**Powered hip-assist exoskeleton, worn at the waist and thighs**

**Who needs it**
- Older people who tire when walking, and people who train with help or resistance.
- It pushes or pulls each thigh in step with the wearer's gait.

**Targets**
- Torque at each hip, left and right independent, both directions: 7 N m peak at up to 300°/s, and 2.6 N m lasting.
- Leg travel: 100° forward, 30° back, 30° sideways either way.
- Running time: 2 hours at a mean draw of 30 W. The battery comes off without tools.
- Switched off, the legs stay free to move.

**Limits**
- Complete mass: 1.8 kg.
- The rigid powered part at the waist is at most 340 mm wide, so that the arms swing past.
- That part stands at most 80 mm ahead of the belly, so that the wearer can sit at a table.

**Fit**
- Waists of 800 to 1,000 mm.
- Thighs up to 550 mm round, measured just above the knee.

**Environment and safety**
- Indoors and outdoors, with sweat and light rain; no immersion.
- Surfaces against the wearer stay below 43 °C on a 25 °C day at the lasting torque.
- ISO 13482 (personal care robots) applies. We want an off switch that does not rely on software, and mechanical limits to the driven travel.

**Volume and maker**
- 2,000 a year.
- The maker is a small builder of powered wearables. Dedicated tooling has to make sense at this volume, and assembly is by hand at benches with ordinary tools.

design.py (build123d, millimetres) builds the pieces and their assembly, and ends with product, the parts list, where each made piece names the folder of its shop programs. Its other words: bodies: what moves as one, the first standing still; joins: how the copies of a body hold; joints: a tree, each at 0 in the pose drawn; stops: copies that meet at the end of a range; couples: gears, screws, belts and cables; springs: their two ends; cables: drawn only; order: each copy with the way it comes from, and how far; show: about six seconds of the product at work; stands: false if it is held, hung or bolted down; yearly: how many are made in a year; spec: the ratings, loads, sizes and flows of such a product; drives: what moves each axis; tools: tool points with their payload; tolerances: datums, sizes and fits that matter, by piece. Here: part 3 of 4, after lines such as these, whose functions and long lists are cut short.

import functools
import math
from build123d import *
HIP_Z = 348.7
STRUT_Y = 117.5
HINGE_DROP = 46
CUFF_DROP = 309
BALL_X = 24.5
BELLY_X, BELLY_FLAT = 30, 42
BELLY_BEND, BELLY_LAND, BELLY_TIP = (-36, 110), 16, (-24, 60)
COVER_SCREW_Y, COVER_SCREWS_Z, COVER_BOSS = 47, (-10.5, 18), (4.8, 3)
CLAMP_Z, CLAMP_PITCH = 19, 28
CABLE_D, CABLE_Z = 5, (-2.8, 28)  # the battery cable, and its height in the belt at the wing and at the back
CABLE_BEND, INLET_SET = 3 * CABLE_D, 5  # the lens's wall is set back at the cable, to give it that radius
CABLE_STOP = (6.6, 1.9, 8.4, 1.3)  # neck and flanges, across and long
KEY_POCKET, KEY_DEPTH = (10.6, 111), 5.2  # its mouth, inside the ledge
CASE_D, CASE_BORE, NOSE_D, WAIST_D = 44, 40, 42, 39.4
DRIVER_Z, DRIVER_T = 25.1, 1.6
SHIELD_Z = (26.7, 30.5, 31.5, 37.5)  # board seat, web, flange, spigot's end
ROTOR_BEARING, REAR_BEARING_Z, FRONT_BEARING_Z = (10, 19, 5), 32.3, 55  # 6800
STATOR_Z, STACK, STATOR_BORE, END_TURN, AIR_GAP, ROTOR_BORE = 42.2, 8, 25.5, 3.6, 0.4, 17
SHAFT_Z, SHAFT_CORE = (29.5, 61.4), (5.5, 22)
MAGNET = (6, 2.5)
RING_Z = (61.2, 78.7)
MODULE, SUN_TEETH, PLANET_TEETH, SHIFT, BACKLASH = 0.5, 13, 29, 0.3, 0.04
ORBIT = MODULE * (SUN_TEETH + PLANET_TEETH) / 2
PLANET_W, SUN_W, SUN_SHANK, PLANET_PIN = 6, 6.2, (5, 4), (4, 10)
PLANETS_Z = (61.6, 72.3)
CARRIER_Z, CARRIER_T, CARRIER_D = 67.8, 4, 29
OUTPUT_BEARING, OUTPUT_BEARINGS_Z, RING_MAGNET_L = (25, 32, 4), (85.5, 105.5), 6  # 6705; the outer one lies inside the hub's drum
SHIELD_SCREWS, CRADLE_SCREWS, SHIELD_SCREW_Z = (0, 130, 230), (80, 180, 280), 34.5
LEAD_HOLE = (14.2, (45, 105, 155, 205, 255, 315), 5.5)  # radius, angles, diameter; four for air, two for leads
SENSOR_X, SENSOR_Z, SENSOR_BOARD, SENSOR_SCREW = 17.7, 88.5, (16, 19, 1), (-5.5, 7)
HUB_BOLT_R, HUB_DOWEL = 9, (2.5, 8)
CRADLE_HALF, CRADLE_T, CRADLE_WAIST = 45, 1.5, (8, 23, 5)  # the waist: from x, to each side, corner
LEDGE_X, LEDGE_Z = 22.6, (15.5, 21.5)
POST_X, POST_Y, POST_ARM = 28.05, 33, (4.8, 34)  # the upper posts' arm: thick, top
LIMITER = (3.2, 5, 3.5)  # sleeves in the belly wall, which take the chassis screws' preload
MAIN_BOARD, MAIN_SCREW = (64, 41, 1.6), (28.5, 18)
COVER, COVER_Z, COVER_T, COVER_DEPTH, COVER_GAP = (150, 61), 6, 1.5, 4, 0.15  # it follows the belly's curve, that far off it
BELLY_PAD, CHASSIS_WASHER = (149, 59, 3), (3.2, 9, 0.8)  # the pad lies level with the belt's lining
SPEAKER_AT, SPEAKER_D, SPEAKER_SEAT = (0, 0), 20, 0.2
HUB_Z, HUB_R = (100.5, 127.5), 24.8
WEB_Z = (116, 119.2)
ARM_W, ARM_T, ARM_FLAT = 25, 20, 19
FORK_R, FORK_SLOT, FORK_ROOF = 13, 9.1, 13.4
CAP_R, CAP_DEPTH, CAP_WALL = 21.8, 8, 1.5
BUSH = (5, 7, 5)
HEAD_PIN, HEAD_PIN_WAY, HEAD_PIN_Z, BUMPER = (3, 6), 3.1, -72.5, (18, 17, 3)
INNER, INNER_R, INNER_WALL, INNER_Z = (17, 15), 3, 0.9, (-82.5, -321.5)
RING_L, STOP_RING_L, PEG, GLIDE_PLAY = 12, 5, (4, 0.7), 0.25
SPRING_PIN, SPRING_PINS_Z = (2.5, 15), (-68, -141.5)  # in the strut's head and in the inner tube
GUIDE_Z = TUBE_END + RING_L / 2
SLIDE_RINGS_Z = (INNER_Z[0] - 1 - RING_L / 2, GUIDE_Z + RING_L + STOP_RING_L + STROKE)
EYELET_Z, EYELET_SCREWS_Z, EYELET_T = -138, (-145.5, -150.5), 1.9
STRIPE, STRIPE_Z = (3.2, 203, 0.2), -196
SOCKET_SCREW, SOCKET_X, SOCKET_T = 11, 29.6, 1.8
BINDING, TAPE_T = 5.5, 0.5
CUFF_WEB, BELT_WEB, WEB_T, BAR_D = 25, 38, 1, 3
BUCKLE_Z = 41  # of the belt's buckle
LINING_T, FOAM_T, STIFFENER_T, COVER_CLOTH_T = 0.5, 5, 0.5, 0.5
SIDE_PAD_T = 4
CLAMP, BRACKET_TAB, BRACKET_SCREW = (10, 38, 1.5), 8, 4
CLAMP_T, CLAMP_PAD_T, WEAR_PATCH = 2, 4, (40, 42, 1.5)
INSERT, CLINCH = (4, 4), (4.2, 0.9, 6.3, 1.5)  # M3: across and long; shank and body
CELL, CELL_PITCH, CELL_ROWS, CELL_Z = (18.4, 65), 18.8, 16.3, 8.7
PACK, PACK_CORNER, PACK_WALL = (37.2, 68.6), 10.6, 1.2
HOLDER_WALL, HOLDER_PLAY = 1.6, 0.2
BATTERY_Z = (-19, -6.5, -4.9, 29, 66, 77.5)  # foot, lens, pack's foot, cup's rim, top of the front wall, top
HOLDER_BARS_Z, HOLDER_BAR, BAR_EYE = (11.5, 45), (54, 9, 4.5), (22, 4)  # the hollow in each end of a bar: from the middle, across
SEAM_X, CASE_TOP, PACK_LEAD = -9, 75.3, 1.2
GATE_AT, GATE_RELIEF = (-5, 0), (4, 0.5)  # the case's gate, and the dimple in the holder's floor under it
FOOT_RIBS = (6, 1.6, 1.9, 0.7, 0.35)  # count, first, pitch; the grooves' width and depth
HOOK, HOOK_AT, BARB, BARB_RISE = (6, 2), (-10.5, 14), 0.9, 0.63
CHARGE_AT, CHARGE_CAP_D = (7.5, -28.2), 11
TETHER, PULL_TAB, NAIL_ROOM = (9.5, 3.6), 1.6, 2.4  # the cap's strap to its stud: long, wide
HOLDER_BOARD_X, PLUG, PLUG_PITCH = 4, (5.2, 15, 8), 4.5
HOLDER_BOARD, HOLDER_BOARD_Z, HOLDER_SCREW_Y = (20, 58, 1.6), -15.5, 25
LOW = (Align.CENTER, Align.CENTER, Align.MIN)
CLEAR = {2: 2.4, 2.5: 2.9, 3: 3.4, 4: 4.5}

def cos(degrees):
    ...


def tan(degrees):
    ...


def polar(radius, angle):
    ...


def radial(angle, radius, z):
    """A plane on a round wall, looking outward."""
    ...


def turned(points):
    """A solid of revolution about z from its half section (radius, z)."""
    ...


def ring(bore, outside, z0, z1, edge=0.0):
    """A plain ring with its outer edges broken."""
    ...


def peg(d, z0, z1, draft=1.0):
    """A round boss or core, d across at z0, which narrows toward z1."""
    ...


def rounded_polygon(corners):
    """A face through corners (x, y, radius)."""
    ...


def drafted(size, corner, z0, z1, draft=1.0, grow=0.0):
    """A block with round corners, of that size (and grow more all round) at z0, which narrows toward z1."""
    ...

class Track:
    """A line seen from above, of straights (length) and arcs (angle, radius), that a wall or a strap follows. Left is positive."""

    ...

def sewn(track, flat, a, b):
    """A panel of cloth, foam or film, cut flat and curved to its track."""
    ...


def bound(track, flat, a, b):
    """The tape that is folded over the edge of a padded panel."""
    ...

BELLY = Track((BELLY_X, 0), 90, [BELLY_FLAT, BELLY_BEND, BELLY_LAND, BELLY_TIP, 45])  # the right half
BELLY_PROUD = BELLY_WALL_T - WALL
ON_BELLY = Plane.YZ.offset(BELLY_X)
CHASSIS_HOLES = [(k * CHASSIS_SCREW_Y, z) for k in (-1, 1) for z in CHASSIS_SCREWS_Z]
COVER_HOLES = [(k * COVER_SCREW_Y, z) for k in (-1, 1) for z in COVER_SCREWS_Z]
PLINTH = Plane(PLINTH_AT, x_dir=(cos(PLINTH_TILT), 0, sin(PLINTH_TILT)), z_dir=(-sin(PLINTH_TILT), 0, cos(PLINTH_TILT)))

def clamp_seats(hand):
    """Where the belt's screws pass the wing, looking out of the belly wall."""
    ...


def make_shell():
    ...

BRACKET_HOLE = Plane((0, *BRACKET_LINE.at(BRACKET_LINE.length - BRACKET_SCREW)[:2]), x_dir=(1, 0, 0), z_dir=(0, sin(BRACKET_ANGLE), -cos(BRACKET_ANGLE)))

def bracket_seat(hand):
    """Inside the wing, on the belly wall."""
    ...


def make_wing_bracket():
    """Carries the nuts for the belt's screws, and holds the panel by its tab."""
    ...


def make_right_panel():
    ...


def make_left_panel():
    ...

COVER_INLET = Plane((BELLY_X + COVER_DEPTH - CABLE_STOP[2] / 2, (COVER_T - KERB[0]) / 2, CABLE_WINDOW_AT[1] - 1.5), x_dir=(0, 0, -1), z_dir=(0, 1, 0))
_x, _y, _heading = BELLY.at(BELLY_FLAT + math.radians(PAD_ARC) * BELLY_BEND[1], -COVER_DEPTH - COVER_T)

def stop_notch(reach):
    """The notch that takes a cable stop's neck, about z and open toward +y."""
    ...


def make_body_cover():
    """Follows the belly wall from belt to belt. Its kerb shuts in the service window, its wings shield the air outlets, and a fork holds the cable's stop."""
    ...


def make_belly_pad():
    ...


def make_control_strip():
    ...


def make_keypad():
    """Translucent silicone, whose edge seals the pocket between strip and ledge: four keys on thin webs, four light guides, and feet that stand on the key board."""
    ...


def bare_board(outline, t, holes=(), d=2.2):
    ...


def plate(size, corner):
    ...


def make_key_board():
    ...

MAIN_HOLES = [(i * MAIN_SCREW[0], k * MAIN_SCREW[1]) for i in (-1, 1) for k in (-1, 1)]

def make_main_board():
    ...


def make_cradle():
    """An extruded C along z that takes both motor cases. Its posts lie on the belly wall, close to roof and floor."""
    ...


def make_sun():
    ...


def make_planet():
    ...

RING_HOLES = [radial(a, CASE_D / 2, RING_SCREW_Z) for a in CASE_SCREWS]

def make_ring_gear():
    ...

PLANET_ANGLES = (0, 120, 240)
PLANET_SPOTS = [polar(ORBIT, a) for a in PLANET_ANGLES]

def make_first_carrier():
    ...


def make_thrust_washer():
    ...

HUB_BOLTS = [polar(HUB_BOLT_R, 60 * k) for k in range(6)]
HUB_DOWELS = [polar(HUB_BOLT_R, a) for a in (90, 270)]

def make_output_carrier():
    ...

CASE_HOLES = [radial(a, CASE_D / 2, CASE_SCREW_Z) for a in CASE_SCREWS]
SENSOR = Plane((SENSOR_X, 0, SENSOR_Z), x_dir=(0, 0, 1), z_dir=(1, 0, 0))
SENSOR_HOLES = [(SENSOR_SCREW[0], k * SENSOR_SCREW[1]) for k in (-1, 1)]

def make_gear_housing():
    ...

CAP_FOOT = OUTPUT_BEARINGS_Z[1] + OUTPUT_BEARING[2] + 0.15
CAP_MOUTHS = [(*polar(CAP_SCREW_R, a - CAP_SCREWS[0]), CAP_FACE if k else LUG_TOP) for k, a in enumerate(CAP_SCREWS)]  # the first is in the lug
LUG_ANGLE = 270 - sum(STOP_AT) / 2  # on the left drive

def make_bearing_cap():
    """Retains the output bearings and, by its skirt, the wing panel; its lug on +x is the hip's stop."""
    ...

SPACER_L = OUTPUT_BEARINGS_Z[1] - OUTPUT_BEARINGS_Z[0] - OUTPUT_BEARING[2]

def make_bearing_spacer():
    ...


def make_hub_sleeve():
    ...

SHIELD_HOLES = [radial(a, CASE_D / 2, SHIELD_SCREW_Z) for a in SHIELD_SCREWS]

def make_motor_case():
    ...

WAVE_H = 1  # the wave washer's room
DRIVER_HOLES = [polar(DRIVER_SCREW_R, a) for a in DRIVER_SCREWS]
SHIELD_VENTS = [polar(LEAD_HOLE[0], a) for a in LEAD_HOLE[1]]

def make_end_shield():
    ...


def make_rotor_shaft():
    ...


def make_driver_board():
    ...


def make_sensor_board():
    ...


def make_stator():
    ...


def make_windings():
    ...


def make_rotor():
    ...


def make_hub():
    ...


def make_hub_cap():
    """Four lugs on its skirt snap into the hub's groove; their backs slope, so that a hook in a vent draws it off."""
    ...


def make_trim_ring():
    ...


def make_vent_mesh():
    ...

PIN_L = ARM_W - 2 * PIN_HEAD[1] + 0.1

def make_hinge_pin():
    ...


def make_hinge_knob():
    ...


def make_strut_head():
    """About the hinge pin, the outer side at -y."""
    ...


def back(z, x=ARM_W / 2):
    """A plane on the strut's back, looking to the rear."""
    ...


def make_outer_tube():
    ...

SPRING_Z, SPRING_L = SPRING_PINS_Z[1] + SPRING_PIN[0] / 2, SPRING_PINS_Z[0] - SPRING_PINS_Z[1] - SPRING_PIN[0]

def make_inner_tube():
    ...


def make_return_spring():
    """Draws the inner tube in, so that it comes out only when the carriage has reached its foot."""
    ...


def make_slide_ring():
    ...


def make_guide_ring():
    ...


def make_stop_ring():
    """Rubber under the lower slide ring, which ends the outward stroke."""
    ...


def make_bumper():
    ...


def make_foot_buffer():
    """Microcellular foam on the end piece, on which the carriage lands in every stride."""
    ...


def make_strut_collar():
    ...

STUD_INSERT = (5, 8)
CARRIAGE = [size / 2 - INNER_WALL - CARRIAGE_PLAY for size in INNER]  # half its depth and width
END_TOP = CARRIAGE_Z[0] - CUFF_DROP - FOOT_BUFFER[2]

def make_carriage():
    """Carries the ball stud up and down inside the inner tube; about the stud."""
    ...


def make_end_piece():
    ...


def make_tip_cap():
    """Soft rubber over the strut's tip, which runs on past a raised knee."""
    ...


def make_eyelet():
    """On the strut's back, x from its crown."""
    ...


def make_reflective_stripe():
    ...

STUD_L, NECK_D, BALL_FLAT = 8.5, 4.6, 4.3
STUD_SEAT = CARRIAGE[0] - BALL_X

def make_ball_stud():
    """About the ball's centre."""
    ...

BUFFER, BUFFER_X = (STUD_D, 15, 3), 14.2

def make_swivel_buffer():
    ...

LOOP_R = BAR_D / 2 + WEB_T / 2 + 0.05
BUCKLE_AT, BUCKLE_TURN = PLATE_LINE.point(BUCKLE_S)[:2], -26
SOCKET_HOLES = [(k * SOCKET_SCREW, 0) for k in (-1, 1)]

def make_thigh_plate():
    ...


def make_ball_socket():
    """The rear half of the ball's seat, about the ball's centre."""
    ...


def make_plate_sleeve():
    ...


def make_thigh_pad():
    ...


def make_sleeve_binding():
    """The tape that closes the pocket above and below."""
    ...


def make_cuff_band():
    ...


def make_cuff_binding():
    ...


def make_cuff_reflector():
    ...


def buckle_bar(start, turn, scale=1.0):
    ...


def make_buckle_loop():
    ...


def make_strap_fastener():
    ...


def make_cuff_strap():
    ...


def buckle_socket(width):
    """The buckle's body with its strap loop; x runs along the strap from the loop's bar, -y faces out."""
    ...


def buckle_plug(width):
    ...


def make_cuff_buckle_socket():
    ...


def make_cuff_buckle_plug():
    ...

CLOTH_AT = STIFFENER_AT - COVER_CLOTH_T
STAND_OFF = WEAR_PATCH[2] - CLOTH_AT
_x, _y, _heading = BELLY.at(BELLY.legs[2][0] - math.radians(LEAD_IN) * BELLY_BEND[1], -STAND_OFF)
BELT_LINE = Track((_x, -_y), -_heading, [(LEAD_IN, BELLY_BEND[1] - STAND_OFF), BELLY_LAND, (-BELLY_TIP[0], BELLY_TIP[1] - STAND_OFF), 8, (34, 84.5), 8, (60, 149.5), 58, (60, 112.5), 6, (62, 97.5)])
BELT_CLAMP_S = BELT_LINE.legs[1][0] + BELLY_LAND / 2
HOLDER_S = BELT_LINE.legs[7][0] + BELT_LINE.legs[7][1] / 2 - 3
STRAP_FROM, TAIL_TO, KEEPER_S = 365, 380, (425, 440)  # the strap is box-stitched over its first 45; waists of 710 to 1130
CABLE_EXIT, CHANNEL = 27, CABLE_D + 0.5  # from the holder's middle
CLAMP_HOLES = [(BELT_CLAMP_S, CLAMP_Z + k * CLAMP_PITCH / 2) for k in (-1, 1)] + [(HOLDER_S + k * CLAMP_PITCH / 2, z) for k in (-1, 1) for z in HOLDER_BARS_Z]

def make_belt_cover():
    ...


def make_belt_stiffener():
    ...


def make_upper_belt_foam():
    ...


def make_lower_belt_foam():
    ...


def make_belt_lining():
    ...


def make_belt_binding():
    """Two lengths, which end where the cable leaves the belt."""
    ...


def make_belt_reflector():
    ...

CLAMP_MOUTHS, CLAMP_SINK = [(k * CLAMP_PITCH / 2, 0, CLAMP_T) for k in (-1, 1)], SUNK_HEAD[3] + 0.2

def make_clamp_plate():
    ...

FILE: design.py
def make_clamp_pad():
    with BuildPart() as pad:  # cloth-faced and self-adhesive, fills the lining's window over a clamp plate
        extrude(plate((CLAMP[1] + 0.8, CLAMP[0] + 0.8), 4), amount=CLAMP_PAD_T)
    return pad.part


def wear_patch_flat():
    """Sewn on between the belt and the left wing, it takes the belt's pull to the screws."""
    with BuildSketch() as flat:
        with Locations((BELT_CLAMP_S, CLAMP_Z)):
            RectangleRounded(*WEAR_PATCH[:2], 5)
        with Locations(CLAMP_HOLES[:2]):
            Circle(CLEAR[3] / 2, mode=Mode.SUBTRACT)
    return flat.sketch.face()


def make_wear_patch():
    return sewn(BELT_LINE, wear_patch_flat(), -STAND_OFF, CLOTH_AT)


# The anchor tab is a closed loop round the right clamp plate and the buckle's bar; its ends lap by 30 and are bar-tacked.
FOLD_R, TAB_R, TAB_LAND = (CLAMP_T + WEB_T) / 2 + 0.05, LOOP_R + 0.2, (BELLY_LAND + CLAMP[0]) / 2
_x, _y, _heading = BELLY.at(BELLY.legs[4][0] + 9, -WEB_T / 2 - 2 * FOLD_R)
_turn, _radius = BELLY_TIP[0], BELLY_TIP[1] - WEB_T / 2
TAB_LINE = Track((_x, _y), _heading + 180, [9, (-_turn, _radius - 2 * FOLD_R), TAB_LAND, (-180, FOLD_R), TAB_LAND, (_turn, _radius), 12, (-180, TAB_R), 12, (-_turn, _radius - 2 * TAB_R)])
TAB_FOLD, TAB_BAR = (TAB_LINE.legs[k][0] + TAB_LINE.legs[k][1] / 2 for k in (3, 7))
BELT_BUCKLE_AT, BELT_BUCKLE_TURN = TAB_LINE.point(TAB_BAR, -LOOP_R)[:2], 7
PAD_OFF = 2 * TAB_R + WEB_T + SIDE_PAD_T / 2
PAD_LINE = Track(BELLY.at(BELLY.legs[2][0] + 2, -PAD_OFF)[:2], BELLY.legs[2][4], [BELLY_LAND - 2, (BELLY_TIP[0], BELLY_TIP[1] - PAD_OFF), 4.5, (-29, 33), 45])


def tab_flat():
    """Each ply rises from the right wing's clamp to the buckle; the screws' heads pass the upper one."""
    middle = [(0.5, BUCKLE_Z, 1), (TAB_FOLD - 42, BUCKLE_Z, 6), (TAB_FOLD - 15, CLAMP_Z, 6), (TAB_FOLD + 15, CLAMP_Z, 6), (TAB_BAR - 13, BUCKLE_Z, 6), (TAB_BAR + 13, BUCKLE_Z, 6),
              (TAB_LINE.length - 0.5, CLAMP_Z + 1, 1)]
    with BuildSketch() as flat:
        add(rounded_polygon([(s, z - k * BELT_WEB / 2, r) for k in (1, -1) for s, z, r in middle[::k]]))
        for side, d in ((1, CLEAR[3]), (-1, CLAMP_SINK + 0.2)):
            with Locations([(TAB_FOLD + side * (math.pi * FOLD_R + CLAMP[0]) / 2, CLAMP_Z + k * CLAMP_PITCH / 2) for k in (-1, 1)]):
                Circle(d / 2, mode=Mode.SUBTRACT)
    return flat.sketch.face()


def make_anchor_tab():
    return sewn(TAB_LINE, tab_flat(), -WEB_T / 2, WEB_T / 2)


def side_pad_flat():
    return rounded_polygon([(2, 4, 14), (95, 15, 24), (95, 71, 18), (2, 63, 26)])


def make_side_pad():
    return sewn(PAD_LINE, side_pad_flat(), -SIDE_PAD_T / 2, SIDE_PAD_T / 2)


def make_side_pad_binding():
    return bound(PAD_LINE, side_pad_flat(), -SIDE_PAD_T / 2, SIDE_PAD_T / 2)


BELT_STRAP_AT = CLOTH_AT - TAPE_T - WEB_T / 2
TAIL_AT = BELT_STRAP_AT - WEB_T - 0.5
STRAP_FALL, STRAP_LAND = 2.5, 8  # degrees from the buckle toward the belt's middle; level to each side of the bar


def belt_strap_line():
    """From beside the battery to the buckle and back. The padded end slides on under it as it is drawn tight."""
    bar = buckle_bar(BELT_BUCKLE_AT, BELT_BUCKLE_TURN, BELT_WEB / CUFF_WEB)
    return Track.round([BELT_LINE.point(STRAP_FROM, BELT_STRAP_AT - 0.1), *(BELT_LINE.circle(k, BELT_STRAP_AT) for k in (8, 10)), (bar.X, bar.Y, -LOOP_R),
                        *(BELT_LINE.circle(k, TAIL_AT, -1) for k in (10, 8)), BELT_LINE.point(TAIL_TO, TAIL_AT - 0.1)])


STRAP_LINE = belt_strap_line()
STRAP_FOLD = STRAP_LINE.legs[5][0] + STRAP_LINE.legs[5][1] / 2


def strap_height(s):
    return BUCKLE_Z - (abs(s - STRAP_FOLD) - STRAP_LAND) * tan(STRAP_FALL)


def belt_strap_flat():
    stations = [0.5, STRAP_FOLD - STRAP_LAND, STRAP_FOLD + STRAP_LAND, STRAP_LINE.length - 0.5]
    return rounded_polygon([(s, strap_height(s) - k * BELT_WEB / 2, 0) for k in (1, -1) for s in stations[::k]])


def make_strap_keeper():
    line, z, half = BELT_LINE.stretch(*KEEPER_S), strap_height(sum(KEEPER_S) / 2 - STRAP_FROM), BELT_WEB / 2 + 0.6
    with BuildPart() as keeper:
        for more, mode in ((TAPE_T - 0.1, Mode.ADD), (0, Mode.SUBTRACT)):
            add(line.wall(TAIL_AT - WEB_T / 2 - more, BELT_STRAP_AT + WEB_T / 2 + more, z - half - more, z + half + more), mode=mode)
    return keeper.part


def make_belt_strap():
    return sewn(STRAP_LINE, belt_strap_flat(), -WEB_T / 2, WEB_T / 2)


def make_belt_buckle_socket():
    return buckle_socket(BELT_WEB)


def make_belt_buckle_plug():
    return buckle_plug(BELT_WEB)


# Battery and holder, about their upright axis, the belt toward -x

FOOT_Z, LENS_Z, PACK_Z, RIM_Z, WALL_Z, TOP_Z = BATTERY_Z
PACK_DRAFT = 0.55
OUTSIDE = HOLDER_PLAY + HOLDER_WALL
BAR_X = -PACK[0] / 2 - OUTSIDE - HOLDER_BAR[2]
SKIRT_X = -PACK[0] / 2 + 1.2
HOLDER_HOLES = [(HOLDER_BOARD_X, k * HOLDER_SCREW_Y) for k in (-1, 1)]
LENS_WALL = 1.5
LENS_INLET = Plane((SKIRT_X + INLET_SET + 0.5 + LENS_WALL / 2, CABLE_EXIT, LENS_Z - CABLE_STOP[2] / 2 - 0.05), x_dir=(0, 1, 0), z_dir=(1, 0, 0))
HOOK_ROOT = HOOK[0] + 1.8

HOOKS = [(HOOK_AT[0], k * HOOK_AT[1]) for k in (-1, 1)]
CELLS = [((-1) ** (k + 1) * CELL_ROWS / 2, (k - 2.5) * CELL_PITCH / 2) for k in range(6)]
HOLDER_INSERTS = [Plane((BAR_X, k * CLAMP_PITCH / 2, z), x_dir=(0, 0, 1), z_dir=(-1, 0, 0)) for k in (-1, 1) for z in HOLDER_BARS_Z]


def flared(grow, z0, z1):
    """The pack's shape, which widens upward, grown all round."""
    return drafted(PACK, PACK_CORNER, z1, z0, PACK_DRAFT, grow + (z1 - PACK_Z) * tan(PACK_DRAFT))


def tapered(grow, z0, z1):
    """The lid's shape, which narrows upward and meets the case at its top."""
    return drafted(PACK, PACK_CORNER, z0, z1, PACK_DRAFT, grow + (2 * CASE_TOP - PACK_Z - z0) * tan(PACK_DRAFT))


def below_seam(lift=0.0):
    with BuildPart() as block:
        with BuildSketch(Plane.XZ):
            add(rounded_polygon([(-40, -40, 0), (40, -40, 0), (40, RIM_Z + lift, 0), (SEAM_X + 1.4 + lift, RIM_Z + lift, 7), (SEAM_X + lift, WALL_Z + lift, 5), (-40, WALL_Z + lift, 0)]))
        extrude(amount=60, both=True)
    return block.part


def holder_openings():
    with BuildPart() as openings:
        with Locations((HOLDER_BOARD_X, 0, 0)):
            add(drafted(PLUG[:2], 1, PACK_Z + PACK_WALL + 1, LENS_Z - 1, 3, 0.6))
        with Locations([(x, y - math.copysign(0.6, y), 0) for x, y in HOOKS]):
            add(drafted((HOOK[0] + 1.4, HOOK[1] + 3.4), 0.6, PACK_Z + 1, LENS_Z - 1, 3), mode=Mode.ADD)
    return openings.part


def foot_grooves():
    """The grooves between the ribs that run round the lens and the holder's skirt."""
    count, first, pitch, width, depth = FOOT_RIBS
    with BuildPart() as grooves:
        for z in (FOOT_Z + first + pitch * k for k in range(count)):
            add(flared(OUTSIDE + 1, z, z + width).cut(flared(OUTSIDE - depth, z - 1, z + 2)))
    return grooves.part


def make_battery_holder():
    with BuildPart() as holder:
        add(flared(OUTSIDE, FOOT_Z, WALL_Z + 1))
        add(below_seam(), mode=Mode.INTERSECT)
        with BuildSketch(Plane.XZ):
            Polygon((SKIRT_X - 0.3, FOOT_Z - 1), (40, FOOT_Z - 1), (40, LENS_Z), (SKIRT_X, LENS_Z), align=None)
        extrude(amount=60, both=True, mode=Mode.SUBTRACT)
        with BuildSketch(Plane.YZ):  # the skirt ends short of the cable
            Polygon((CABLE_EXIT - 6.8, FOOT_Z - 1), (60, FOOT_Z - 1), (60, LENS_Z), (CABLE_EXIT - 6.5, LENS_Z), align=None)
        extrude(amount=-40, mode=Mode.SUBTRACT)
        add(foot_grooves().split(Plane.YZ.offset(SKIRT_X - 1.4), Keep.BOTTOM), mode=Mode.SUBTRACT)
        with Locations([Plane((0, 0, z), x_dir=(0, 1, 0), z_dir=(-1, 0, 0)) for z in HOLDER_BARS_Z]):
            add(drafted(HOLDER_BAR[:2], 4, -BAR_X - HOLDER_BAR[2] - 0.8, -BAR_X, 2))
            add(drafted((CLAMP_PITCH - 9, HOLDER_BAR[1] - 3), 1.5, -BAR_X + 1, -BAR_X - HOLDER_BAR[2] + 0.7, 2), mode=Mode.SUBTRACT)
            with GridLocations(2 * BAR_EYE[0], 1, 2, 1):
                add(peg(BAR_EYE[1], -BAR_X + 1, -BAR_X - HOLDER_BAR[2] + 0.7, 2), mode=Mode.SUBTRACT)
        add(flared(HOLDER_PLAY, PACK_Z, WALL_Z + 2), mode=Mode.SUBTRACT)
        with Locations(HOLDER_INSERTS):
            add(peg(INSERT[0], 0, -INSERT[1] - 0.3, 0), mode=Mode.SUBTRACT)
        with Locations(HOLDER_HOLES):
            add(peg(5, LENS_Z + 0.1, HOLDER_BOARD_Z + HOLDER_BOARD[2]))
            add(peg(1.75, HOLDER_BOARD_Z + HOLDER_BOARD[2], LENS_Z, 0.5), mode=Mode.SUBTRACT)
        with Locations((HOLDER_BOARD_X, 0, 0)):  # a kerb round the plug: rain leaves by the hooks' openings, beside the board
            add(drafted(PLUG[:2], 1, PACK_Z - 0.1, PACK_Z + 2, 3, 1.7))
        with Locations(GATE_AT):
            add(peg(GATE_RELIEF[0], PACK_Z + 0.1, PACK_Z - GATE_RELIEF[1], 20), mode=Mode.SUBTRACT)
        add(holder_openings(), mode=Mode.SUBTRACT)
    return holder.part


def lens_body(inset, z1):
    with BuildPart() as body:
        add(flared(OUTSIDE - inset, FOOT_Z + inset, z1))
        with BuildSketch(Plane.XZ):
            Polygon((SKIRT_X + 0.7 + inset, FOOT_Z - 1), (40, FOOT_Z - 1), (40, z1 + 1), (SKIRT_X + 0.4 + inset, z1 + 1), align=None)
        extrude(amount=60, both=True, mode=Mode.INTERSECT)
        with Locations((SKIRT_X + INLET_SET - 19.6, CABLE_EXIT + 14)):
            add(drafted((40, 40), 1, FOOT_Z - 1, z1 + 1, 1, inset + 0.25), mode=Mode.SUBTRACT)
    return body.part


def hook(hand):
    """A spring arm whose barb lies on the pack's floor: 25 degrees in, 55 out."""
    y, top = HOOK_AT[1], PACK_Z + PACK_WALL
    outline = [(y - HOOK[1] - 0.45, FOOT_Z + 1), (y - 0.15, FOOT_Z + 1), (y, top), (y + BARB, top + BARB_RISE), (y - 0.4, top + 3.4), (y - HOOK[1] + 0.1, top + 3.4)]
    with BuildPart() as arm:
        with BuildSketch(Plane.YZ.offset(HOOK_AT[0])):
            Polygon(*[(hand * u, v) for u, v in outline[::hand]], align=None)
        extrude(amount=HOOK_ROOT, both=True)
        with Locations((HOOK_AT[0], 0, 0)):
            add(drafted((HOOK_ROOT, 60), 2, FOOT_Z, top + 4, 3), mode=Mode.INTERSECT)
    return arm.part


def hook_window(hand, top=FOOT_Z + LENS_WALL + 0.5):
    """The way of the steel that forms the barb."""
    with BuildPart() as window:
        for z in (FOOT_Z - 0.5, top):
            rise = z - FOOT_Z
            near, far = HOOK_AT[1] - 0.2 + rise * tan(0.6), HOOK_AT[1] + 2.4 - rise * tan(3)
            with BuildSketch(Plane.XY.offset(z)), Locations((HOOK_AT[0], hand * (near + far) / 2)):
                Rectangle(HOOK_ROOT + 0.06 - 2 * rise * tan(3), far - near)
        loft(ruled=True)
    return window.part


def cable_notch():
    return LENS_INLET * stop_notch(3)


def make_light_lens():
    """The ribbed tray under the holder: night light, and catch for the pack."""
    with BuildPart() as lens:
        add(lens_body(0, LENS_Z))
        add(foot_grooves(), mode=Mode.SUBTRACT)
        add(lens_body(LENS_WALL, LENS_Z + 1), mode=Mode.SUBTRACT)
        with Locations(HOLDER_HOLES):
            add(peg(7.8, FOOT_Z + 1, HOLDER_BOARD_Z, 3))
            add([peg(5, FOOT_Z - 0.1, HOLDER_BOARD_Z - LENS_WALL, 3), peg(2.6, FOOT_Z, HOLDER_BOARD_Z + 1, 0)], mode=Mode.SUBTRACT)
        add([hook(1), hook(-1)])
        add([hook_window(1), hook_window(-1), cable_notch()], mode=Mode.SUBTRACT)
    return lens.part


def make_light_board():
    return bare_board(plate(HOLDER_BOARD, 3), HOLDER_BOARD[2], [(0, k * HOLDER_SCREW_Y) for k in (-1, 1)], 2.4)


BMS, BMS_Z = (28, 56, 4), 2.1
BMS_POSTS = [(x, y) for x in (-4, 11) for y in (-24, 24)]
LINK_T, TRAY_T, TRAY_RIB = 0.15, 1.5, 1.4
TRAY_Z = CELL_Z - LINK_T - TRAY_T
MAIN_LEADS = [(x, y + math.copysign(2.5, y)) for x, y in (CELLS[0], CELLS[5])]
LOW_TAPS = [(x + 4.5, y) for x, y in (CELLS[1], CELLS[3])]
HIGH_TAPS = [(CELLS[k], (math.copysign(12.7, CELLS[k][0]), CELLS[k][1] + way * CELL_PITCH / 2)) for k, way in ((0, 1), (2, 1), (5, -1))]
TRAY_FEET = [(0, k * (BMS[1] / 2 - 6)) for k in (-1, 1)]
CHARGE_PADS = [(CHARGE_AT[0] + k * 1.2, 1.8 - BMS[1] / 2) for k in (1, -1)]
TAP_PADS = LOW_TAPS + [pad for _, pad in HIGH_TAPS]


def tray_ribs():
    """They carry the cell tray under each cell's rim, and locate the protection board."""
    with BuildPart() as ribs:
        with Locations([(math.copysign(BMS[0] / 2 + 3.2, x), y + k * 4) for x, y in CELLS for k in (-1, 1)]):
            add(drafted((6, TRAY_RIB), 0.3, PACK_Z + PACK_WALL - 0.2, TRAY_Z, 0.55))
        with GridLocations(1, BMS[1] + 8.4, 1, 2):
            add(drafted((TRAY_RIB, 8), 0.3, PACK_Z + PACK_WALL - 0.2, TRAY_Z, 0.55))
        add(flared(-PACK_WALL + 0.2, PACK_Z, CASE_TOP), mode=Mode.INTERSECT)
    return ribs.part


def make_cell_tray():
    """Keeps the cells off the protection board, and by its pegs apart; the board is bonded on the pins of its two feet."""
    with BuildPart() as tray:
        add(flared(-PACK_WALL - 0.4, TRAY_Z, TRAY_Z + TRAY_T))
        with Locations([(-x / 3, y) for x, y in CELLS[1:-1]]):
            add(peg(3.1, TRAY_Z + 1, CELL_Z + 6))
        with Locations(TRAY_FEET):
            add([peg(3, TRAY_Z + 0.1, BMS_Z + 1.6), peg(1.8, BMS_Z + 1.7, BMS_Z)])
        for spots, d in ((MAIN_LEADS, 3.5), (TAP_PADS, 2), ([(CHARGE_AT[0], CHARGE_PADS[0][1])], 4.6)):
            with Locations(spots):
                Cylinder(d / 2, 4 * CELL_Z, mode=Mode.SUBTRACT)
    return tray.part


def make_battery_case():
    with BuildPart() as case:
        add(flared(0, PACK_Z, CASE_TOP))
        chamfer(case.edges().group_by(Axis.Z)[0], PACK_LEAD)
        with BuildPart(mode=Mode.SUBTRACT) as inside:
            add(flared(-PACK_WALL, PACK_Z + PACK_WALL, CASE_TOP + 1))
            chamfer(inside.edges().group_by(Axis.Z)[0], 0.5)
        add(tray_ribs())
        with Locations(BMS_POSTS):
            add(peg(2, PACK_Z + 0.5, BMS_Z))
        with Locations((HOLDER_BOARD_X, 0, 0)):
            add(drafted(PLUG[:2], 0.5, PACK_Z + 2, PACK_Z - 1, 3, 2.2), mode=Mode.SUBTRACT)
        with Locations([(x, y - math.copysign(1.5, y), 0) for x, y in HOOKS]):
            add(drafted((HOOK[0] + 1.2, 3.2), 0.3, PACK_Z + PACK_WALL + 0.1, PACK_Z - 1, 3), mode=Mode.SUBTRACT)
    return case.part


LID_WALL, LID_PLAY, LID_GAP, CHARGE_SOCKET = 1.2, 0.08, 0.25, (6.5, 11)


def tether_bed(z0, z1, grow):
    """The recess for the charge cap's strap and pull tab, with room for a nail."""
    near, far = -TETHER[0] - TETHER[1] / 2, CHARGE_CAP_D / 2 + PULL_TAB + NAIL_ROOM
    return Pos((near + far) / 2, 0) * drafted((far - near, TETHER[1] + 1), 1.5, z0, z1, 2, grow)


def make_battery_lid():
    with BuildPart() as lid:
        add(tapered(LID_WALL + LID_PLAY, RIM_Z, TOP_Z))
        fillet(lid.edges().group_by(Axis.Z)[-1], 1)
        add(below_seam(LID_GAP), mode=Mode.SUBTRACT)
        add(tapered(LID_PLAY, RIM_Z - 1, CASE_TOP), mode=Mode.SUBTRACT)
        add(tapered(-PACK_WALL, CASE_TOP - 1, TOP_Z - LID_WALL), mode=Mode.SUBTRACT)  # leaves the shoulder that is bonded on the case's rim
        with Locations(CHARGE_AT):
            add(tether_bed(TOP_Z - 0.5, CASE_TOP, 1.2))
            add(turned([(0, TOP_Z - 0.5), (CHARGE_CAP_D / 2 + 1.2, TOP_Z - 0.5), (CHARGE_CAP_D / 2 + 1.1, TOP_Z - 2.2), (4.4, TOP_Z - 2.2), (4.3, TOP_Z - 3.4), (0, TOP_Z - 3.4)]))
            add([peg(CHARGE_CAP_D + 0.2, TOP_Z + 0.1, TOP_Z - 1, 2), peg(CHARGE_SOCKET[0] + 0.1, TOP_Z, TOP_Z - 6, 0)], mode=Mode.SUBTRACT)
            add([tether_bed(TOP_Z + 0.1, TOP_Z - 1, 0.1), Pos(-TETHER[0], 0) * peg(2, TOP_Z, TOP_Z - 6, 0)], mode=Mode.SUBTRACT)
    return lid.part


def make_charge_cap():
    """A nail goes under its tab; a strap and a barbed stud keep it on the lid."""
    (length, width), reach = TETHER, CHARGE_CAP_D / 2 + PULL_TAB
    with BuildPart() as cap:
        add(turned([(0, -0.1), (CHARGE_CAP_D / 2 - 0.3, -0.1), (CHARGE_CAP_D / 2, -0.4), (CHARGE_CAP_D / 2, -1), (2, -1), (1.95, -3.6), (1.6, -4), (0, -4)]))
        for end, foot in ((-length, -1), (reach - width / 2, -0.4)):
            with BuildSketch(Plane.XY.offset(foot)):
                SlotCenterPoint((0.75 * end, 0), (end, 0), width)
            extrude(amount=0.7)
        with Locations((-length, 0)):
            add(turned([(0, -0.9), (0.98, -0.9), (0.98, -2.25), (1.3, -2.25), (0.7, -3.2), (0, -3.2)]))
    return cap.part


CELL_PAD_T = 3.5  # drawn free; the lid squeezes it by 30%


def cell_pad_outline():
    """Over the middle of every cell, clear of the charge socket."""
    half = [(-13, -24.5, 3), (-1, -24.5, 1.5), (-1, -20.5, 1.5), (13, -20.5, 3)]
    return rounded_polygon(half + [(-x, -y, r) for x, y, r in half])


def make_cell_pad():
    with BuildPart() as pad:
        extrude(cell_pad_outline(), amount=CELL_PAD_T)
    return pad.part


# Bought parts

def screw(kind, d, length):
    """Origin: the middle of the face that bears; a countersunk screw's is its top."""
    r, tip = d / 2, 0.12 * d
    head = {"cap": [(0.917 * d, 0), (0.917 * d, 0.9 * d), (0.82 * d, d), (0, d)],
            "button": [(0.95 * d, 0), (0.95 * d, 0.08 * d), (0.86 * d, 0.22 * d), (0.65 * d, 0.42 * d), (0.38 * d, 0.55 * d), (0, 0.55 * d)],
            "pan": [(d, 0), (d, 0.36 * d), (0.85 * d, 0.62 * d), (0.6 * d, 0.8 * d), (0, 0.8 * d)],
            "tapping": [(0.95 * d, 0), (0.95 * d, 0.48 * d), (0.63 * d, 0.83 * d), (0, 0.83 * d)],
            "sunk": [(1.12 * d, 0), (0, 0)]}[kind]
    point = [(0, -length), (0.2, -length), (r, 0.8 * d - length)] if kind == "tapping" else [(0, -length), (r - tip, -length), (r, tip - length)]
    with BuildPart() as body:
        add(turned([*point, (r, -0.62 * d * (kind == "sunk")), *head]))
        with BuildSketch(Plane.XY.offset(head[-1][1])):
            if kind in ("pan", "tapping"):
                Rectangle(d, 0.2 * d)
                Rectangle(0.2 * d, d)
            else:
                RegularPolygon((0.41 if kind == "cap" else 0.32) * d, 6, major_radius=False)
        extrude(amount=-0.4 * d, mode=Mode.SUBTRACT)
    return body.part


def dowel(d, length):
    with BuildPart() as pin:
        Cylinder(d / 2, length, align=LOW)
        chamfer(pin.edges().filter_by(GeomType.CIRCLE), 0.1 * d)
    return pin.part


def bearing(size):
    """Inner and outer ring; the outer one carries balls and shields."""
    bore, outside, width = size
    between = bore + 0.32 * (outside - bore)
    return ring(bore, between, 0, width), ring(between + 0.1, outside, 0, width, 0.3 if width > 4 else 0.15)


def make_wave_washer():
    """For a 19 mm bearing. It is 2 high when free, and drawn 0.3 into the ring that it presses."""
    bore, outside, t = 15.3, 18.6, 0.25
    rims = [Edge.make_spline([(*polar(d / 2, a), (WAVE_H + 0.3 - t) * (1 + cos(3 * a)) / 2) for a in range(0, 360, 10)], periodic=True) for d in (bore, outside)]
    with BuildPart() as washer:
        extrude(Face.make_surface_from_curves(*rims), amount=t, dir=(0, 0, 1))
    return washer.part


def make_bush():
    with BuildPart() as bush:
        add(ring(*BUSH[:2], 0, BUSH[2], 0.25))
        with Locations((0, -BUSH[1] / 2, 0)):
            Box(0.15, BUSH[1], 3 * BUSH[2], mode=Mode.SUBTRACT)
    return bush.part


def insert(d, length):
    return ring(d, d + 1, -length, 0)


def make_clinch_nut():
    shank, sunk, body, high = CLINCH
    return turned([(1.5, -sunk), (shank / 2, -sunk), (shank / 2, 0), (body / 2, 0), (body / 2, high), (1.5, high)])


def make_rotor_magnet():
    with BuildPart() as magnet:
        Cylinder(MAGNET[0] / 2, MAGNET[1], align=LOW)
        chamfer(magnet.edges().filter_by(GeomType.CIRCLE), 0.15)
    return magnet.part


def make_ring_magnet():
    return ring(OUTPUT_BEARING[0] + 0.06, OUTPUT_BEARING[0] + 3, 0, RING_MAGNET_L, 0.2)


def make_lead_sleeve():
    return ring(LEAD_HOLE[2] - 1, LEAD_HOLE[2] - 0.05, SHIELD_Z[1], SHIELD_Z[3])


def make_cable_stop():
    neck, length, flange, thick = CABLE_STOP
    half = [(neck / 2, length / 2), (flange / 2, length / 2), (flange / 2, length / 2 + thick), (CABLE_D / 2, length / 2 + thick)]
    return turned(half + [(r, -z) for r, z in half[::-1]])


def make_cell():
    r = CELL[0] / 2
    return turned([(0, 0), (r - 0.4, 0), (r, 0.5), (r, CELL[1] - 1.7), (r - 0.4, CELL[1] - 1.2), (3.3, CELL[1] - 1.2), (3.3, CELL[1]), (0, CELL[1])])


def make_cell_link():
    with BuildPart() as link:
        Box(CELL_PITCH + 6, 6, LINK_T, align=LOW)
    return link.part


def make_protection_board():
    with BuildPart() as board:
        Box(*BMS[:2], 1.6, align=LOW)
        with GridLocations(14, 18, 2, 3):
            Box(9, 12, BMS[2], align=LOW)
        for spots, d in ((MAIN_LEADS + TRAY_FEET, 1.9), (TAP_PADS, 0.9), (CHARGE_PADS, 1.3)):
            with Locations(spots):
                Hole(d / 2)
    return board.part


def make_pack_socket():
    with BuildPart() as socket:
        Box(*PLUG, align=LOW)
        with GridLocations(1, PLUG_PITCH, 1, 3):
            Cylinder(1, 5, align=LOW, mode=Mode.SUBTRACT)
    return socket.part


def make_pack_plug():
    with BuildPart() as plug:
        Box(*PLUG, align=LOW)
        with GridLocations(1, PLUG_PITCH, 1, 3):
            Cylinder(1, PLUG[2] + 4.5, align=LOW)
    return plug.part


def make_charge_socket():
    r = CHARGE_SOCKET[0] / 2
    return turned([(0, -CHARGE_SOCKET[1]), (r, -CHARGE_SOCKET[1]), (r, 0), (1.95, 0), (1.95, -8), (0.65, -8), (0.65, -3.5), (0, -3.5)])


def make_speaker():
    r = SPEAKER_D / 2
    return turned([(0, -4), (5, -4), (5, -2.5), (7.7, -2.5), (8.1, -1), (r, -1), (r, 0), (r - 1.6, 0), (r - 1.6, -0.4), (3.6, -1.2), (0, -0.4)])


# Places. Each list holds the left side's copies, then the right side's.

SIDES = {"left": -1, "right": 1}
HIP = Pos(0, 0, HIP_Z)
DRIVES = [HIP * Rot(-90 * hand, 0, 0) for hand in SIDES.values()]
HUBS = [drive * Rot(0, 0, turn) for drive, turn in zip(DRIVES, (0, 180))]
BEARING_CAPS = [drive * Rot(0, 0, -hand * LUG_ANGLE) for drive, hand in zip(DRIVES, SIDES.values())]
STRUTS = [HIP * Pos(0, hand * STRUT_Y, 0) for hand in SIDES.values()]
CUFFS = [strut * Pos(0, 0, -CUFF_DROP) for strut in STRUTS]
BELLY_WALL = HIP * ON_BELLY.location
MAIN_AT = HIP * Plane.YZ.offset(LEDGE_X).location
KEYS_AT = HIP * PLINTH.location
HOLDER_AT = HIP * Pos(BELT_LINE.at(HOLDER_S, CLOTH_AT + BAR_X)[:2]) * Rot(0, 0, BELT_LINE.at(HOLDER_S)[2] - 90)
CUFF_BUCKLE = Pos(BUCKLE_AT) * Rot(0, 0, BUCKLE_TURN)
BELT_BUCKLE = HIP * Pos(*BELT_BUCKLE_AT, BUCKLE_Z) * Rot(0, 0, BELT_BUCKLE_TURN) * Rot(180, 0, 0)
OVER, REARWARD, FORWARD = Rot(180, 0, 0), Rot(0, 90, 0), Rot(0, -90, 0)
WING_STACK = {-1: WEAR_PATCH[2] + COVER_CLOTH_T + STIFFENER_T, 1: WEB_T}  # what lies between each wing and its clamp plate
BRACKETS = [HIP * bracket_seat(hand) for hand in SIDES.values()]
WING_CLAMPS = [HIP * clamp_seats(hand)[0].offset(stack).location * Pos(CLAMP_PITCH / 2, 0, 0) for hand, stack in WING_STACK.items()]
HOLDER_CLAMPS = [HIP * BELT_LINE.plane(HOLDER_S, -FOAM_T / 2, z).location * Rot(0, 0, 90) for z in HOLDER_BARS_Z]
CABLE_STOPS = [HIP * COVER_INLET.location, HOLDER_AT * LENS_INLET.location]
LINKS = [Pos((Vector(a) + Vector(b)) / 2) * Pos(0, 0, CELL_Z + (CELL[1] if k % 2 == 0 else -LINK_T)) * Rot(0, 0, math.degrees(math.atan2(b[1] - a[1], b[0] - a[0]))) for k, (a, b) in enumerate(zip(CELLS, CELLS[1:]))]


def lift(z):
    return Pos(0, 0, z)


def placed(piece, frames, *spots):
    """A copy at each spot in each frame."""
    return [frame * (spot.location if isinstance(spot, Plane) else spot) * piece for frame in frames for spot in spots or [Location()]]


def spread(points, z, turn=Location()):
    return [Pos(x, y, z) * turn for x, y in points]


if __name__ == "__main__":
    rotor_inner, rotor_outer = bearing(ROTOR_BEARING)
    output_inner, output_outer = bearing(OUTPUT_BEARING)
    assembly = Compound(children=[
        HIP * make_shell(),  # Shell-1
        HIP * make_left_panel(),  # Left panel-1
        HIP * make_right_panel(),  # Right panel-1
        *placed(make_wing_bracket(), BRACKETS),  # Wing bracket
        *placed(make_clinch_nut(), BRACKETS, *[Pos(k * CLAMP_PITCH / 2, 0, CLAMP[2]) for k in (-1, 1)]),  # Clinch nut
        *placed(screw("tapping", 2.2, 6.5), BRACKETS, BRACKET_HOLE),  # Panel screw
        HIP * make_body_cover(),  # Body cover-1
        *placed(screw("tapping", 2.2, 6.5), [BELLY_WALL], *spread(COVER_HOLES, COVER_BOSS[1] + COVER_T)),  # Cover screw
        *placed(ring(*LIMITER[:2], 0, LIMITER[2]), [BELLY_WALL], *spread(CHASSIS_HOLES, POST_X - BELLY_X)),  # Chassis sleeve
        *placed(ring(*CHASSIS_WASHER[:2], 0, CHASSIS_WASHER[2]), [BELLY_WALL], *spread(CHASSIS_HOLES, BELLY_PROUD)),  # Chassis washer
        *placed(screw("button", 3, 10), [BELLY_WALL], *spread(CHASSIS_HOLES, BELLY_PROUD + CHASSIS_WASHER[2])),  # Chassis screw
        HIP * make_belly_pad(),  # Belly pad-1
        BELLY_WALL * Pos(*SPEAKER_AT, SPEAKER_SEAT - 1) * OVER * make_speaker(),  # Speaker-1
        KEYS_AT * make_control_strip(),  # Control strip-1
        KEYS_AT * make_keypad(),  # Keypad-1
        KEYS_AT * lift(-KEY_DEPTH) * make_key_board(),  # Key board-1
        DRIVES[0] * make_cradle(),  # Cradle-1
        *placed(screw("button", 2.5, 8), DRIVES, *[radial(a, CASE_D / 2 + 0.05 + CRADLE_T, SHIELD_SCREW_Z) for a in CRADLE_SCREWS]),  # Cradle screw
        MAIN_AT * make_main_board(),  # Main board-1
        *placed(screw("pan", 2, 5), [MAIN_AT], *spread(MAIN_HOLES, MAIN_BOARD[2])),  # Main board screw

        *placed(make_motor_case(), DRIVES),  # Motor case
        *placed(make_stator(), DRIVES, lift(STATOR_Z)),  # Stator
        *placed(make_windings(), DRIVES, lift(STATOR_Z)),  # Windings
        *placed(make_rotor(), DRIVES, lift(STATOR_Z)),  # Rotor
        *placed(make_rotor_shaft(), DRIVES),  # Rotor shaft
        *placed(make_rotor_magnet(), DRIVES, lift(SHAFT_Z[0])),  # Rotor magnet
        *placed(rotor_inner, DRIVES, lift(REAR_BEARING_Z), lift(FRONT_BEARING_Z)),  # Rotor bearing inner ring
        *placed(rotor_outer, DRIVES, lift(REAR_BEARING_Z), lift(FRONT_BEARING_Z)),  # Rotor bearing outer ring
        *placed(make_wave_washer(), DRIVES, lift(REAR_BEARING_Z - WAVE_H)),  # Wave washer
        *placed(make_end_shield(), DRIVES),  # End shield
        *placed(make_lead_sleeve(), DRIVES, *spread(SHIELD_VENTS[-2:], 0)),  # Lead sleeve
        *placed(screw("sunk", 2, 5), DRIVES, *[hole.offset(-0.15) for hole in SHIELD_HOLES]),  # Shield screw
        *placed(make_driver_board(), DRIVES, lift(DRIVER_Z + DRIVER_T) * OVER),  # Driver board
        *placed(screw("pan", 2, 4), DRIVES, *spread(DRIVER_HOLES, DRIVER_Z, OVER)),  # Driver screw
        *placed(make_gear_housing(), DRIVES),  # Gear housing
        *placed(screw("button", 2.5, 6), DRIVES, *CASE_HOLES),  # Case screw
        *placed(make_ring_gear(), DRIVES),  # Ring gear
        *placed(screw("button", 2.5, 4), DRIVES, *RING_HOLES),  # Ring screw
        *placed(make_sun(), DRIVES, lift(SHAFT_Z[1]), lift(CARRIER_Z + CARRIER_T)),  # Sun
        *placed(make_planet(), DRIVES, *[Pos(*polar(ORBIT, a), z) * Rot(0, 0, a * (1 + SUN_TEETH / PLANET_TEETH)) for z in PLANETS_Z for a in PLANET_ANGLES]),  # Planet
        *placed(dowel(*PLANET_PIN), DRIVES, *spread(PLANET_SPOTS, PLANETS_Z[0] + 0.2), *spread(PLANET_SPOTS, PLANETS_Z[1] + 0.2)),  # Planet pin
        *placed(make_thrust_washer(), DRIVES, lift(RING_Z[0]), lift(CARRIER_Z + CARRIER_T)),  # Thrust washer
        *placed(make_first_carrier(), DRIVES, lift(CARRIER_Z)),  # First carrier
        *placed(make_output_carrier(), DRIVES),  # Output carrier
        *placed(output_inner, DRIVES, *map(lift, OUTPUT_BEARINGS_Z)),  # Output bearing inner ring
        *placed(output_outer, DRIVES, *map(lift, OUTPUT_BEARINGS_Z)),  # Output bearing outer ring
        *placed(make_bearing_spacer(), DRIVES, lift(OUTPUT_BEARINGS_Z[1] - SPACER_L)),  # Bearing spacer
        *placed(make_ring_magnet(), DRIVES, lift(OUTPUT_BEARINGS_Z[1] - SPACER_L)),  # Ring magnet
        *placed(make_sensor_board(), DRIVES, SENSOR),  # Sensor board
        *placed(screw("pan", 2, 4), [drive * SENSOR.location for drive in DRIVES], *spread(SENSOR_HOLES, SENSOR_BOARD[2])),  # Sensor screw
        *placed(make_bearing_cap(), BEARING_CAPS),  # Bearing cap
        *placed(screw("sunk", 2.5, 6), BEARING_CAPS, *[Pos(mouth) * lift(-0.15) for mouth in CAP_MOUTHS[1:]]),  # Cap screw
        *placed(screw("sunk", 2.5, 10), BEARING_CAPS, Pos(CAP_MOUTHS[0]) * lift(-0.15)),  # Lug screw

        *placed(make_hub_sleeve(), HUBS, lift(CAP_FOOT)),  # Hub sleeve
        *placed(make_hub(), HUBS),  # Hub
        *placed(dowel(*HUB_DOWEL), HUBS, *spread(HUB_DOWELS, WEB_Z[0] - 5.5)),  # Hub dowel
        *placed(screw("cap", 3, 10), HUBS, *spread(HUB_BOLTS, WEB_Z[1])),  # Hub screw
        *placed(make_hub_cap(), HUBS, lift(HUB_Z[1])),  # Hub cap
        *placed(make_trim_ring(), HUBS, lift(HUB_Z[1])),  # Trim ring
        *placed(make_vent_mesh(), HUBS, lift(HUB_Z[1] - CAP_WALL) * OVER),  # Vent mesh
        *placed(make_bush(), STRUTS, *[lift(-HINGE_DROP) * way * lift(FORK_SLOT / 2) for way in (FORWARD, REARWARD)]),  # Hinge bush
        *placed(make_hinge_pin(), STRUTS, lift(-HINGE_DROP) * FORWARD * lift(PIN_L / 2)),  # Hinge pin
        *placed(make_hinge_knob(), STRUTS, lift(-HINGE_DROP) * REARWARD * lift(PIN_L / 2)),  # Hinge knob

        *[strut * lift(-HINGE_DROP) * Rot(0, 0, turn) * make_strut_head() for strut, turn in zip(STRUTS, (0, 180))],  # Strut head
        *placed(dowel(*HEAD_PIN), STRUTS, back(HEAD_PIN_Z, ARM_W / 2 - HEAD_PIN[1] - 0.1)),  # Head pin
        *placed(make_bumper(), STRUTS, lift(INNER_Z[0])),  # Bumper
        *placed(make_outer_tube(), STRUTS),  # Outer tube
        *[strut * lift(STRIPE_Z) * Rot(-90 * hand, 0, 0) * lift(ARM_T / 2) * make_reflective_stripe() for strut, hand in zip(STRUTS, SIDES.values())],  # Reflective stripe
        *placed(make_eyelet(), STRUTS, Pos(ARM_W / 2, 0, 0)),  # Eyelet
        *placed(screw("sunk", 2, 5), STRUTS, *[back(z, ARM_W / 2 + EYELET_T) for z in EYELET_SCREWS_Z]),  # Eyelet screw
        *placed(make_guide_ring(), STRUTS, lift(GUIDE_Z)),  # Guide ring

        *placed(make_strut_collar(), STRUTS),  # Strut collar
        *placed(make_inner_tube(), STRUTS),  # Inner tube
        *placed(make_slide_ring(), STRUTS, *map(lift, SLIDE_RINGS_Z)),  # Slide ring
        *placed(make_end_piece(), STRUTS),  # End piece
        *placed(make_tip_cap(), STRUTS),  # Tip cap
        *placed(make_foot_buffer(), STRUTS, lift(END_TOP)),  # Foot buffer
        *placed(make_return_spring(), STRUTS, lift(SPRING_Z)),  # Return spring
        *placed(dowel(*SPRING_PIN), STRUTS, *[lift(z) * turn * lift(-SPRING_PIN[1] / 2) for z, turn in zip(SPRING_PINS_Z, (REARWARD, Rot(90, 0, 0)))]),  # Anchor pin
        *placed(make_stop_ring(), STRUTS, lift(SLIDE_RINGS_Z[1] - RING_L / 2 - STOP_RING_L)),  # Stop ring
        *placed(make_carriage(), CUFFS),  # Carriage
        *placed(insert(4, STUD_INSERT[1]), CUFFS, back(0, CARRIAGE[0])),  # Stud insert
        *placed(make_ball_stud(), STRUTS, back(-CUFF_DROP, BALL_X)),  # Ball stud
        *placed(make_swivel_buffer(), STRUTS, back(-CUFF_DROP, BUFFER_X)),  # Swivel buffer

        *placed(make_thigh_plate(), CUFFS),  # Thigh plate
        *placed(make_ball_socket(), CUFFS, back(0, BALL_X)),  # Ball socket
        *placed(screw("tapping", 2.2, 6.5), [cuff * back(0, SOCKET_X).location for cuff in CUFFS], *spread(SOCKET_HOLES, SOCKET_T)),  # Socket screw
        *placed(make_thigh_pad(), CUFFS, Location(), OVER),  # Thigh pad
        *placed(make_plate_sleeve(), CUFFS, Location(), OVER),  # Plate sleeve
        *placed(make_sleeve_binding(), CUFFS, Location(), OVER),  # Sleeve binding
        *placed(make_cuff_band(), CUFFS),  # Cuff band
        *placed(make_cuff_binding(), CUFFS),  # Cuff binding
        *placed(make_cuff_reflector(), CUFFS),  # Cuff reflector
        *placed(make_cuff_strap(), CUFFS),  # Cuff strap
        *placed(make_strap_fastener(), CUFFS),  # Strap fastener
        *placed(make_buckle_loop(), CUFFS),  # Buckle loop
        *placed(make_cuff_buckle_socket(), CUFFS, CUFF_BUCKLE),  # Cuff buckle socket
        *placed(make_cuff_buckle_plug(), CUFFS, CUFF_BUCKLE),  # Cuff buckle plug

        HIP * make_belt_cover(),  # Belt cover-1
        HIP * make_belt_stiffener(),  # Belt stiffener-1
        HIP * make_upper_belt_foam(),  # Upper belt foam-1
        HIP * make_lower_belt_foam(),  # Lower belt foam-1
        HIP * make_belt_lining(),  # Belt lining-1
        HIP * make_belt_binding(),  # Belt binding-1
        HIP * make_belt_reflector(),  # Belt reflector-1
        HIP * make_belt_strap(),  # Belt strap-1
        HIP * make_strap_keeper(),  # Strap keeper-1
        HIP * make_wear_patch(),  # Wear patch-1
        HIP * make_anchor_tab(),  # Anchor tab-1
        HIP * make_side_pad(),  # Side pad-1
        HIP * make_side_pad_binding(),  # Side pad binding-1
        BELT_BUCKLE * make_belt_buckle_socket(),  # Belt buckle socket-1
        BELT_BUCKLE * make_belt_buckle_plug(),  # Belt buckle plug-1
        *placed(make_clamp_plate(), WING_CLAMPS + HOLDER_CLAMPS),  # Clamp plate
        *placed(screw("sunk", 3, 10), WING_CLAMPS, *[Pos(mouth) * lift(-0.1) for mouth in CLAMP_MOUTHS]),  # Wing screw
        *placed(screw("sunk", 3, 6), HOLDER_CLAMPS, *[Pos(mouth) * lift(-0.1) for mouth in CLAMP_MOUTHS]),  # Holder screw
        *placed(make_clamp_pad(), WING_CLAMPS[:1] + HOLDER_CLAMPS, lift(CLAMP_T)),  # Clamp pad

        *placed(make_cable_stop(), CABLE_STOPS),  # Cable stop
        HOLDER_AT * make_battery_holder(),  # Battery holder-1
        *placed(insert(3, INSERT[1]), [HOLDER_AT], *HOLDER_INSERTS),  # Holder insert
        HOLDER_AT * make_light_lens(),  # Light lens-1
        HOLDER_AT * Pos(HOLDER_BOARD_X, 0, HOLDER_BOARD_Z) * make_light_board(),  # Light board-1
        HOLDER_AT * Pos(HOLDER_BOARD_X, 0, HOLDER_BOARD_Z + HOLDER_BOARD[2]) * make_pack_plug(),  # Pack plug-1
        *placed(screw("tapping", 2.2, 9.5), [HOLDER_AT], *spread(HOLDER_HOLES, HOLDER_BOARD_Z - LENS_WALL, OVER)),  # Lens screw
        HOLDER_AT * make_battery_case(),  # Battery case-1
        HOLDER_AT * Pos(HOLDER_BOARD_X, 0, BMS_Z - PLUG[2]) * make_pack_socket(),  # Pack socket-1
        HOLDER_AT * lift(BMS_Z) * make_protection_board(),  # Protection board-1
        HOLDER_AT * make_cell_tray(),  # Cell tray-1
        HOLDER_AT * lift(CELL_Z + CELL[1] + LINK_T) * make_cell_pad(),  # Cell pad-1
        *[HOLDER_AT * Pos(x, y, CELL_Z + CELL[1] * (k % 2)) * Rot(180 * (k % 2), 0, 0) * make_cell() for k, (x, y) in enumerate(CELLS)],  # Cell
        *placed(make_cell_link(), [HOLDER_AT], *LINKS),  # Cell link
        HOLDER_AT * make_battery_lid(),  # Battery lid-1
        HOLDER_AT * Pos(*CHARGE_AT, TOP_Z - 1) * make_charge_socket(),  # Charge socket-1
        HOLDER_AT * Pos(*CHARGE_AT, TOP_Z) * make_charge_cap(),  # Charge cap-1
    ])


def made(material, finish, **more):
    return {"material": material, "finish": finish, **more}


def sold(name, material=None, finish=None, grams=None, **more):
    return {"bought": name, **{key: value for key, value in (("material", material), ("finish", finish), ("grams", grams)) if value}, **more}


def thread(male, d, start, end):
    return {"male": male, "d": d, "pitch": {2: 0.4, 2.5: 0.45, 3: 0.5, 4: 0.7}[d], "from": [0, 0, start], "to": [0, 0, end]}


GRAPHITE, BLACK_CLOTH, CHARCOAL_CLOTH, REFLECTIVE = "#454547", "#0e0e0e fabric", "#222220 fabric", "#d2d2d4 fabric"
MOTOR = "frameless torque motor 40 x 8, bore 17, 0.1 N m"
CELL_BLOCK = "lithium-ion battery block 6S1P of spot-welded 18650 cells, 21.6 V 3.3 Ah"
OUTPUT_BEARING_NAME = "thin section ball bearing 6705-2RS, sealed, 25 x 32 x 4, 1.1 kN"
CUFF_BUCKLE_NAME, BELT_BUCKLE_NAME = (f"side-release buckle with ladder lock for {width} mm webbing" for width in (CUFF_WEB, BELT_WEB))
PIECES = {
    "Shell": made("PC-ABS", "#a9aaac paint"),
    "Left panel": made("PC-ABS", GRAPHITE + " plastic"),
    "Right panel": made("PC-ABS", GRAPHITE + " plastic"),
    "Wing bracket": made("aluminium 5052-H32", "aluminium"),
    "Body cover": made("PC-ABS", GRAPHITE + " plastic"),
    "Belly pad": made("foam", "#222220 foam"),
    "Control strip": made("PC", "#101012 plastic"),
    "Keypad": made("silicone", "#b9bcc4 rubber"),
    "Key board": made("FR4", "green"),
    "Main board": made("FR4", "green"),
    "Driver board": made("FR4", "green"),
    "Sensor board": made("FR4", "green"),
    "Light board": made("FR4", "green"),
    "Cradle": made("aluminium 6061-T6", "aluminium"),
    "Motor case": made("aluminium 6061-T6", "aluminium"),
    "End shield": made("aluminium 6061-T6", "aluminium"),
    "Rotor shaft": made("aluminium 7075-T6", "aluminium"),
    "Gear housing": made("aluminium 6061-T6", "aluminium"),
    "Ring gear": made("alloy steel 42CrMo4", "steel"),
    "Sun": made("case-hardening steel 16MnCr5", "steel"),
    "Planet": made("case-hardening steel 16MnCr5", "steel"),
    "Thrust washer": made("spring steel", "steel"),
    "First carrier": made("alloy steel 42CrMo4", "steel"),
    "Output carrier": made("aluminium 7075-T6", "aluminium"),
    "Bearing spacer": made("aluminium 6061-T6", "aluminium"),
    "Bearing cap": made("aluminium 6061-T6", "aluminium"),
    "Hub sleeve": made("aluminium 6061-T6", "aluminium"),
    "Hub": made("aluminium A380", GRAPHITE + " paint"),
    "Hub cap": made("ABS", "#59595b plastic"),
    "Trim ring": made("ABS", "#c4c5c7 paint"),
    "Vent mesh": made("fabric", BLACK_CLOTH),
    "Hinge pin": made("alloy steel 42CrMo4", "blackened steel", threads=[thread(False, 3, -PIN_L, 7 - PIN_L)]),
    "Hinge knob": made("stainless steel 303", "blackened steel", threads=[thread(True, 3, -1, -6)]),
    "Strut head": made("aluminium 7075-T6", GRAPHITE + " anodised aluminium"),
    "Bumper": made("rubber NBR", "black rubber"),
    "Outer tube": made("aluminium 6063-T6", GRAPHITE + " anodised aluminium"),
    "Inner tube": made("aluminium 6063-T6", GRAPHITE + " anodised aluminium"),
    "Reflective stripe": made("PET", "#d2d2d4 plastic"),
    "Eyelet": made("PA6-GF30", "#1c1c1d plastic"),
    "Guide ring": made("acetal (POM)", "white plastic"),
    "Slide ring": made("acetal (POM)", "white plastic"),
    "Strut collar": made("ABS", GRAPHITE + " plastic"),
    "End piece": made("PA6-GF30", GRAPHITE + " plastic"),
    "Stop ring": made("rubber NBR", "black rubber"),
    "Tip cap": made("rubber NBR", "black rubber"),
    "Foot buffer": made("foam", "#1c1c1d foam"),
    "Return spring": made("stainless steel 304", "stainless steel"),
    "Carriage": made("acetal (POM)", "#1c1c1d plastic"),
    "Ball stud": made("stainless steel 303", "stainless steel", threads=[thread(True, 4, STUD_SEAT - 1.2, STUD_SEAT - STUD_L)]),
    "Swivel buffer": made("foam", "#1c1c1d foam"),
    "Thigh plate": made("PA6", "#303032 plastic"),
    "Ball socket": made("acetal (POM)", "#1c1c1d plastic"),
    "Thigh pad": made("foam", "#222220 foam"),
    "Plate sleeve": made("fabric", "#171717 fabric"),
    "Cuff band": made("foam", "#222220 foam"),
    "Cuff reflector": made("fabric", REFLECTIVE),
    "Cuff strap": made("fabric", "#171717 fabric"),
    "Buckle loop": made("fabric", "#171717 fabric"),
    "Belt cover": made("fabric", CHARCOAL_CLOTH),
    "Belt stiffener": made("PP", "black plastic", flexible=True),
    "Upper belt foam": made("foam", "#222220 foam"),
    "Lower belt foam": made("foam", "#222220 foam"),
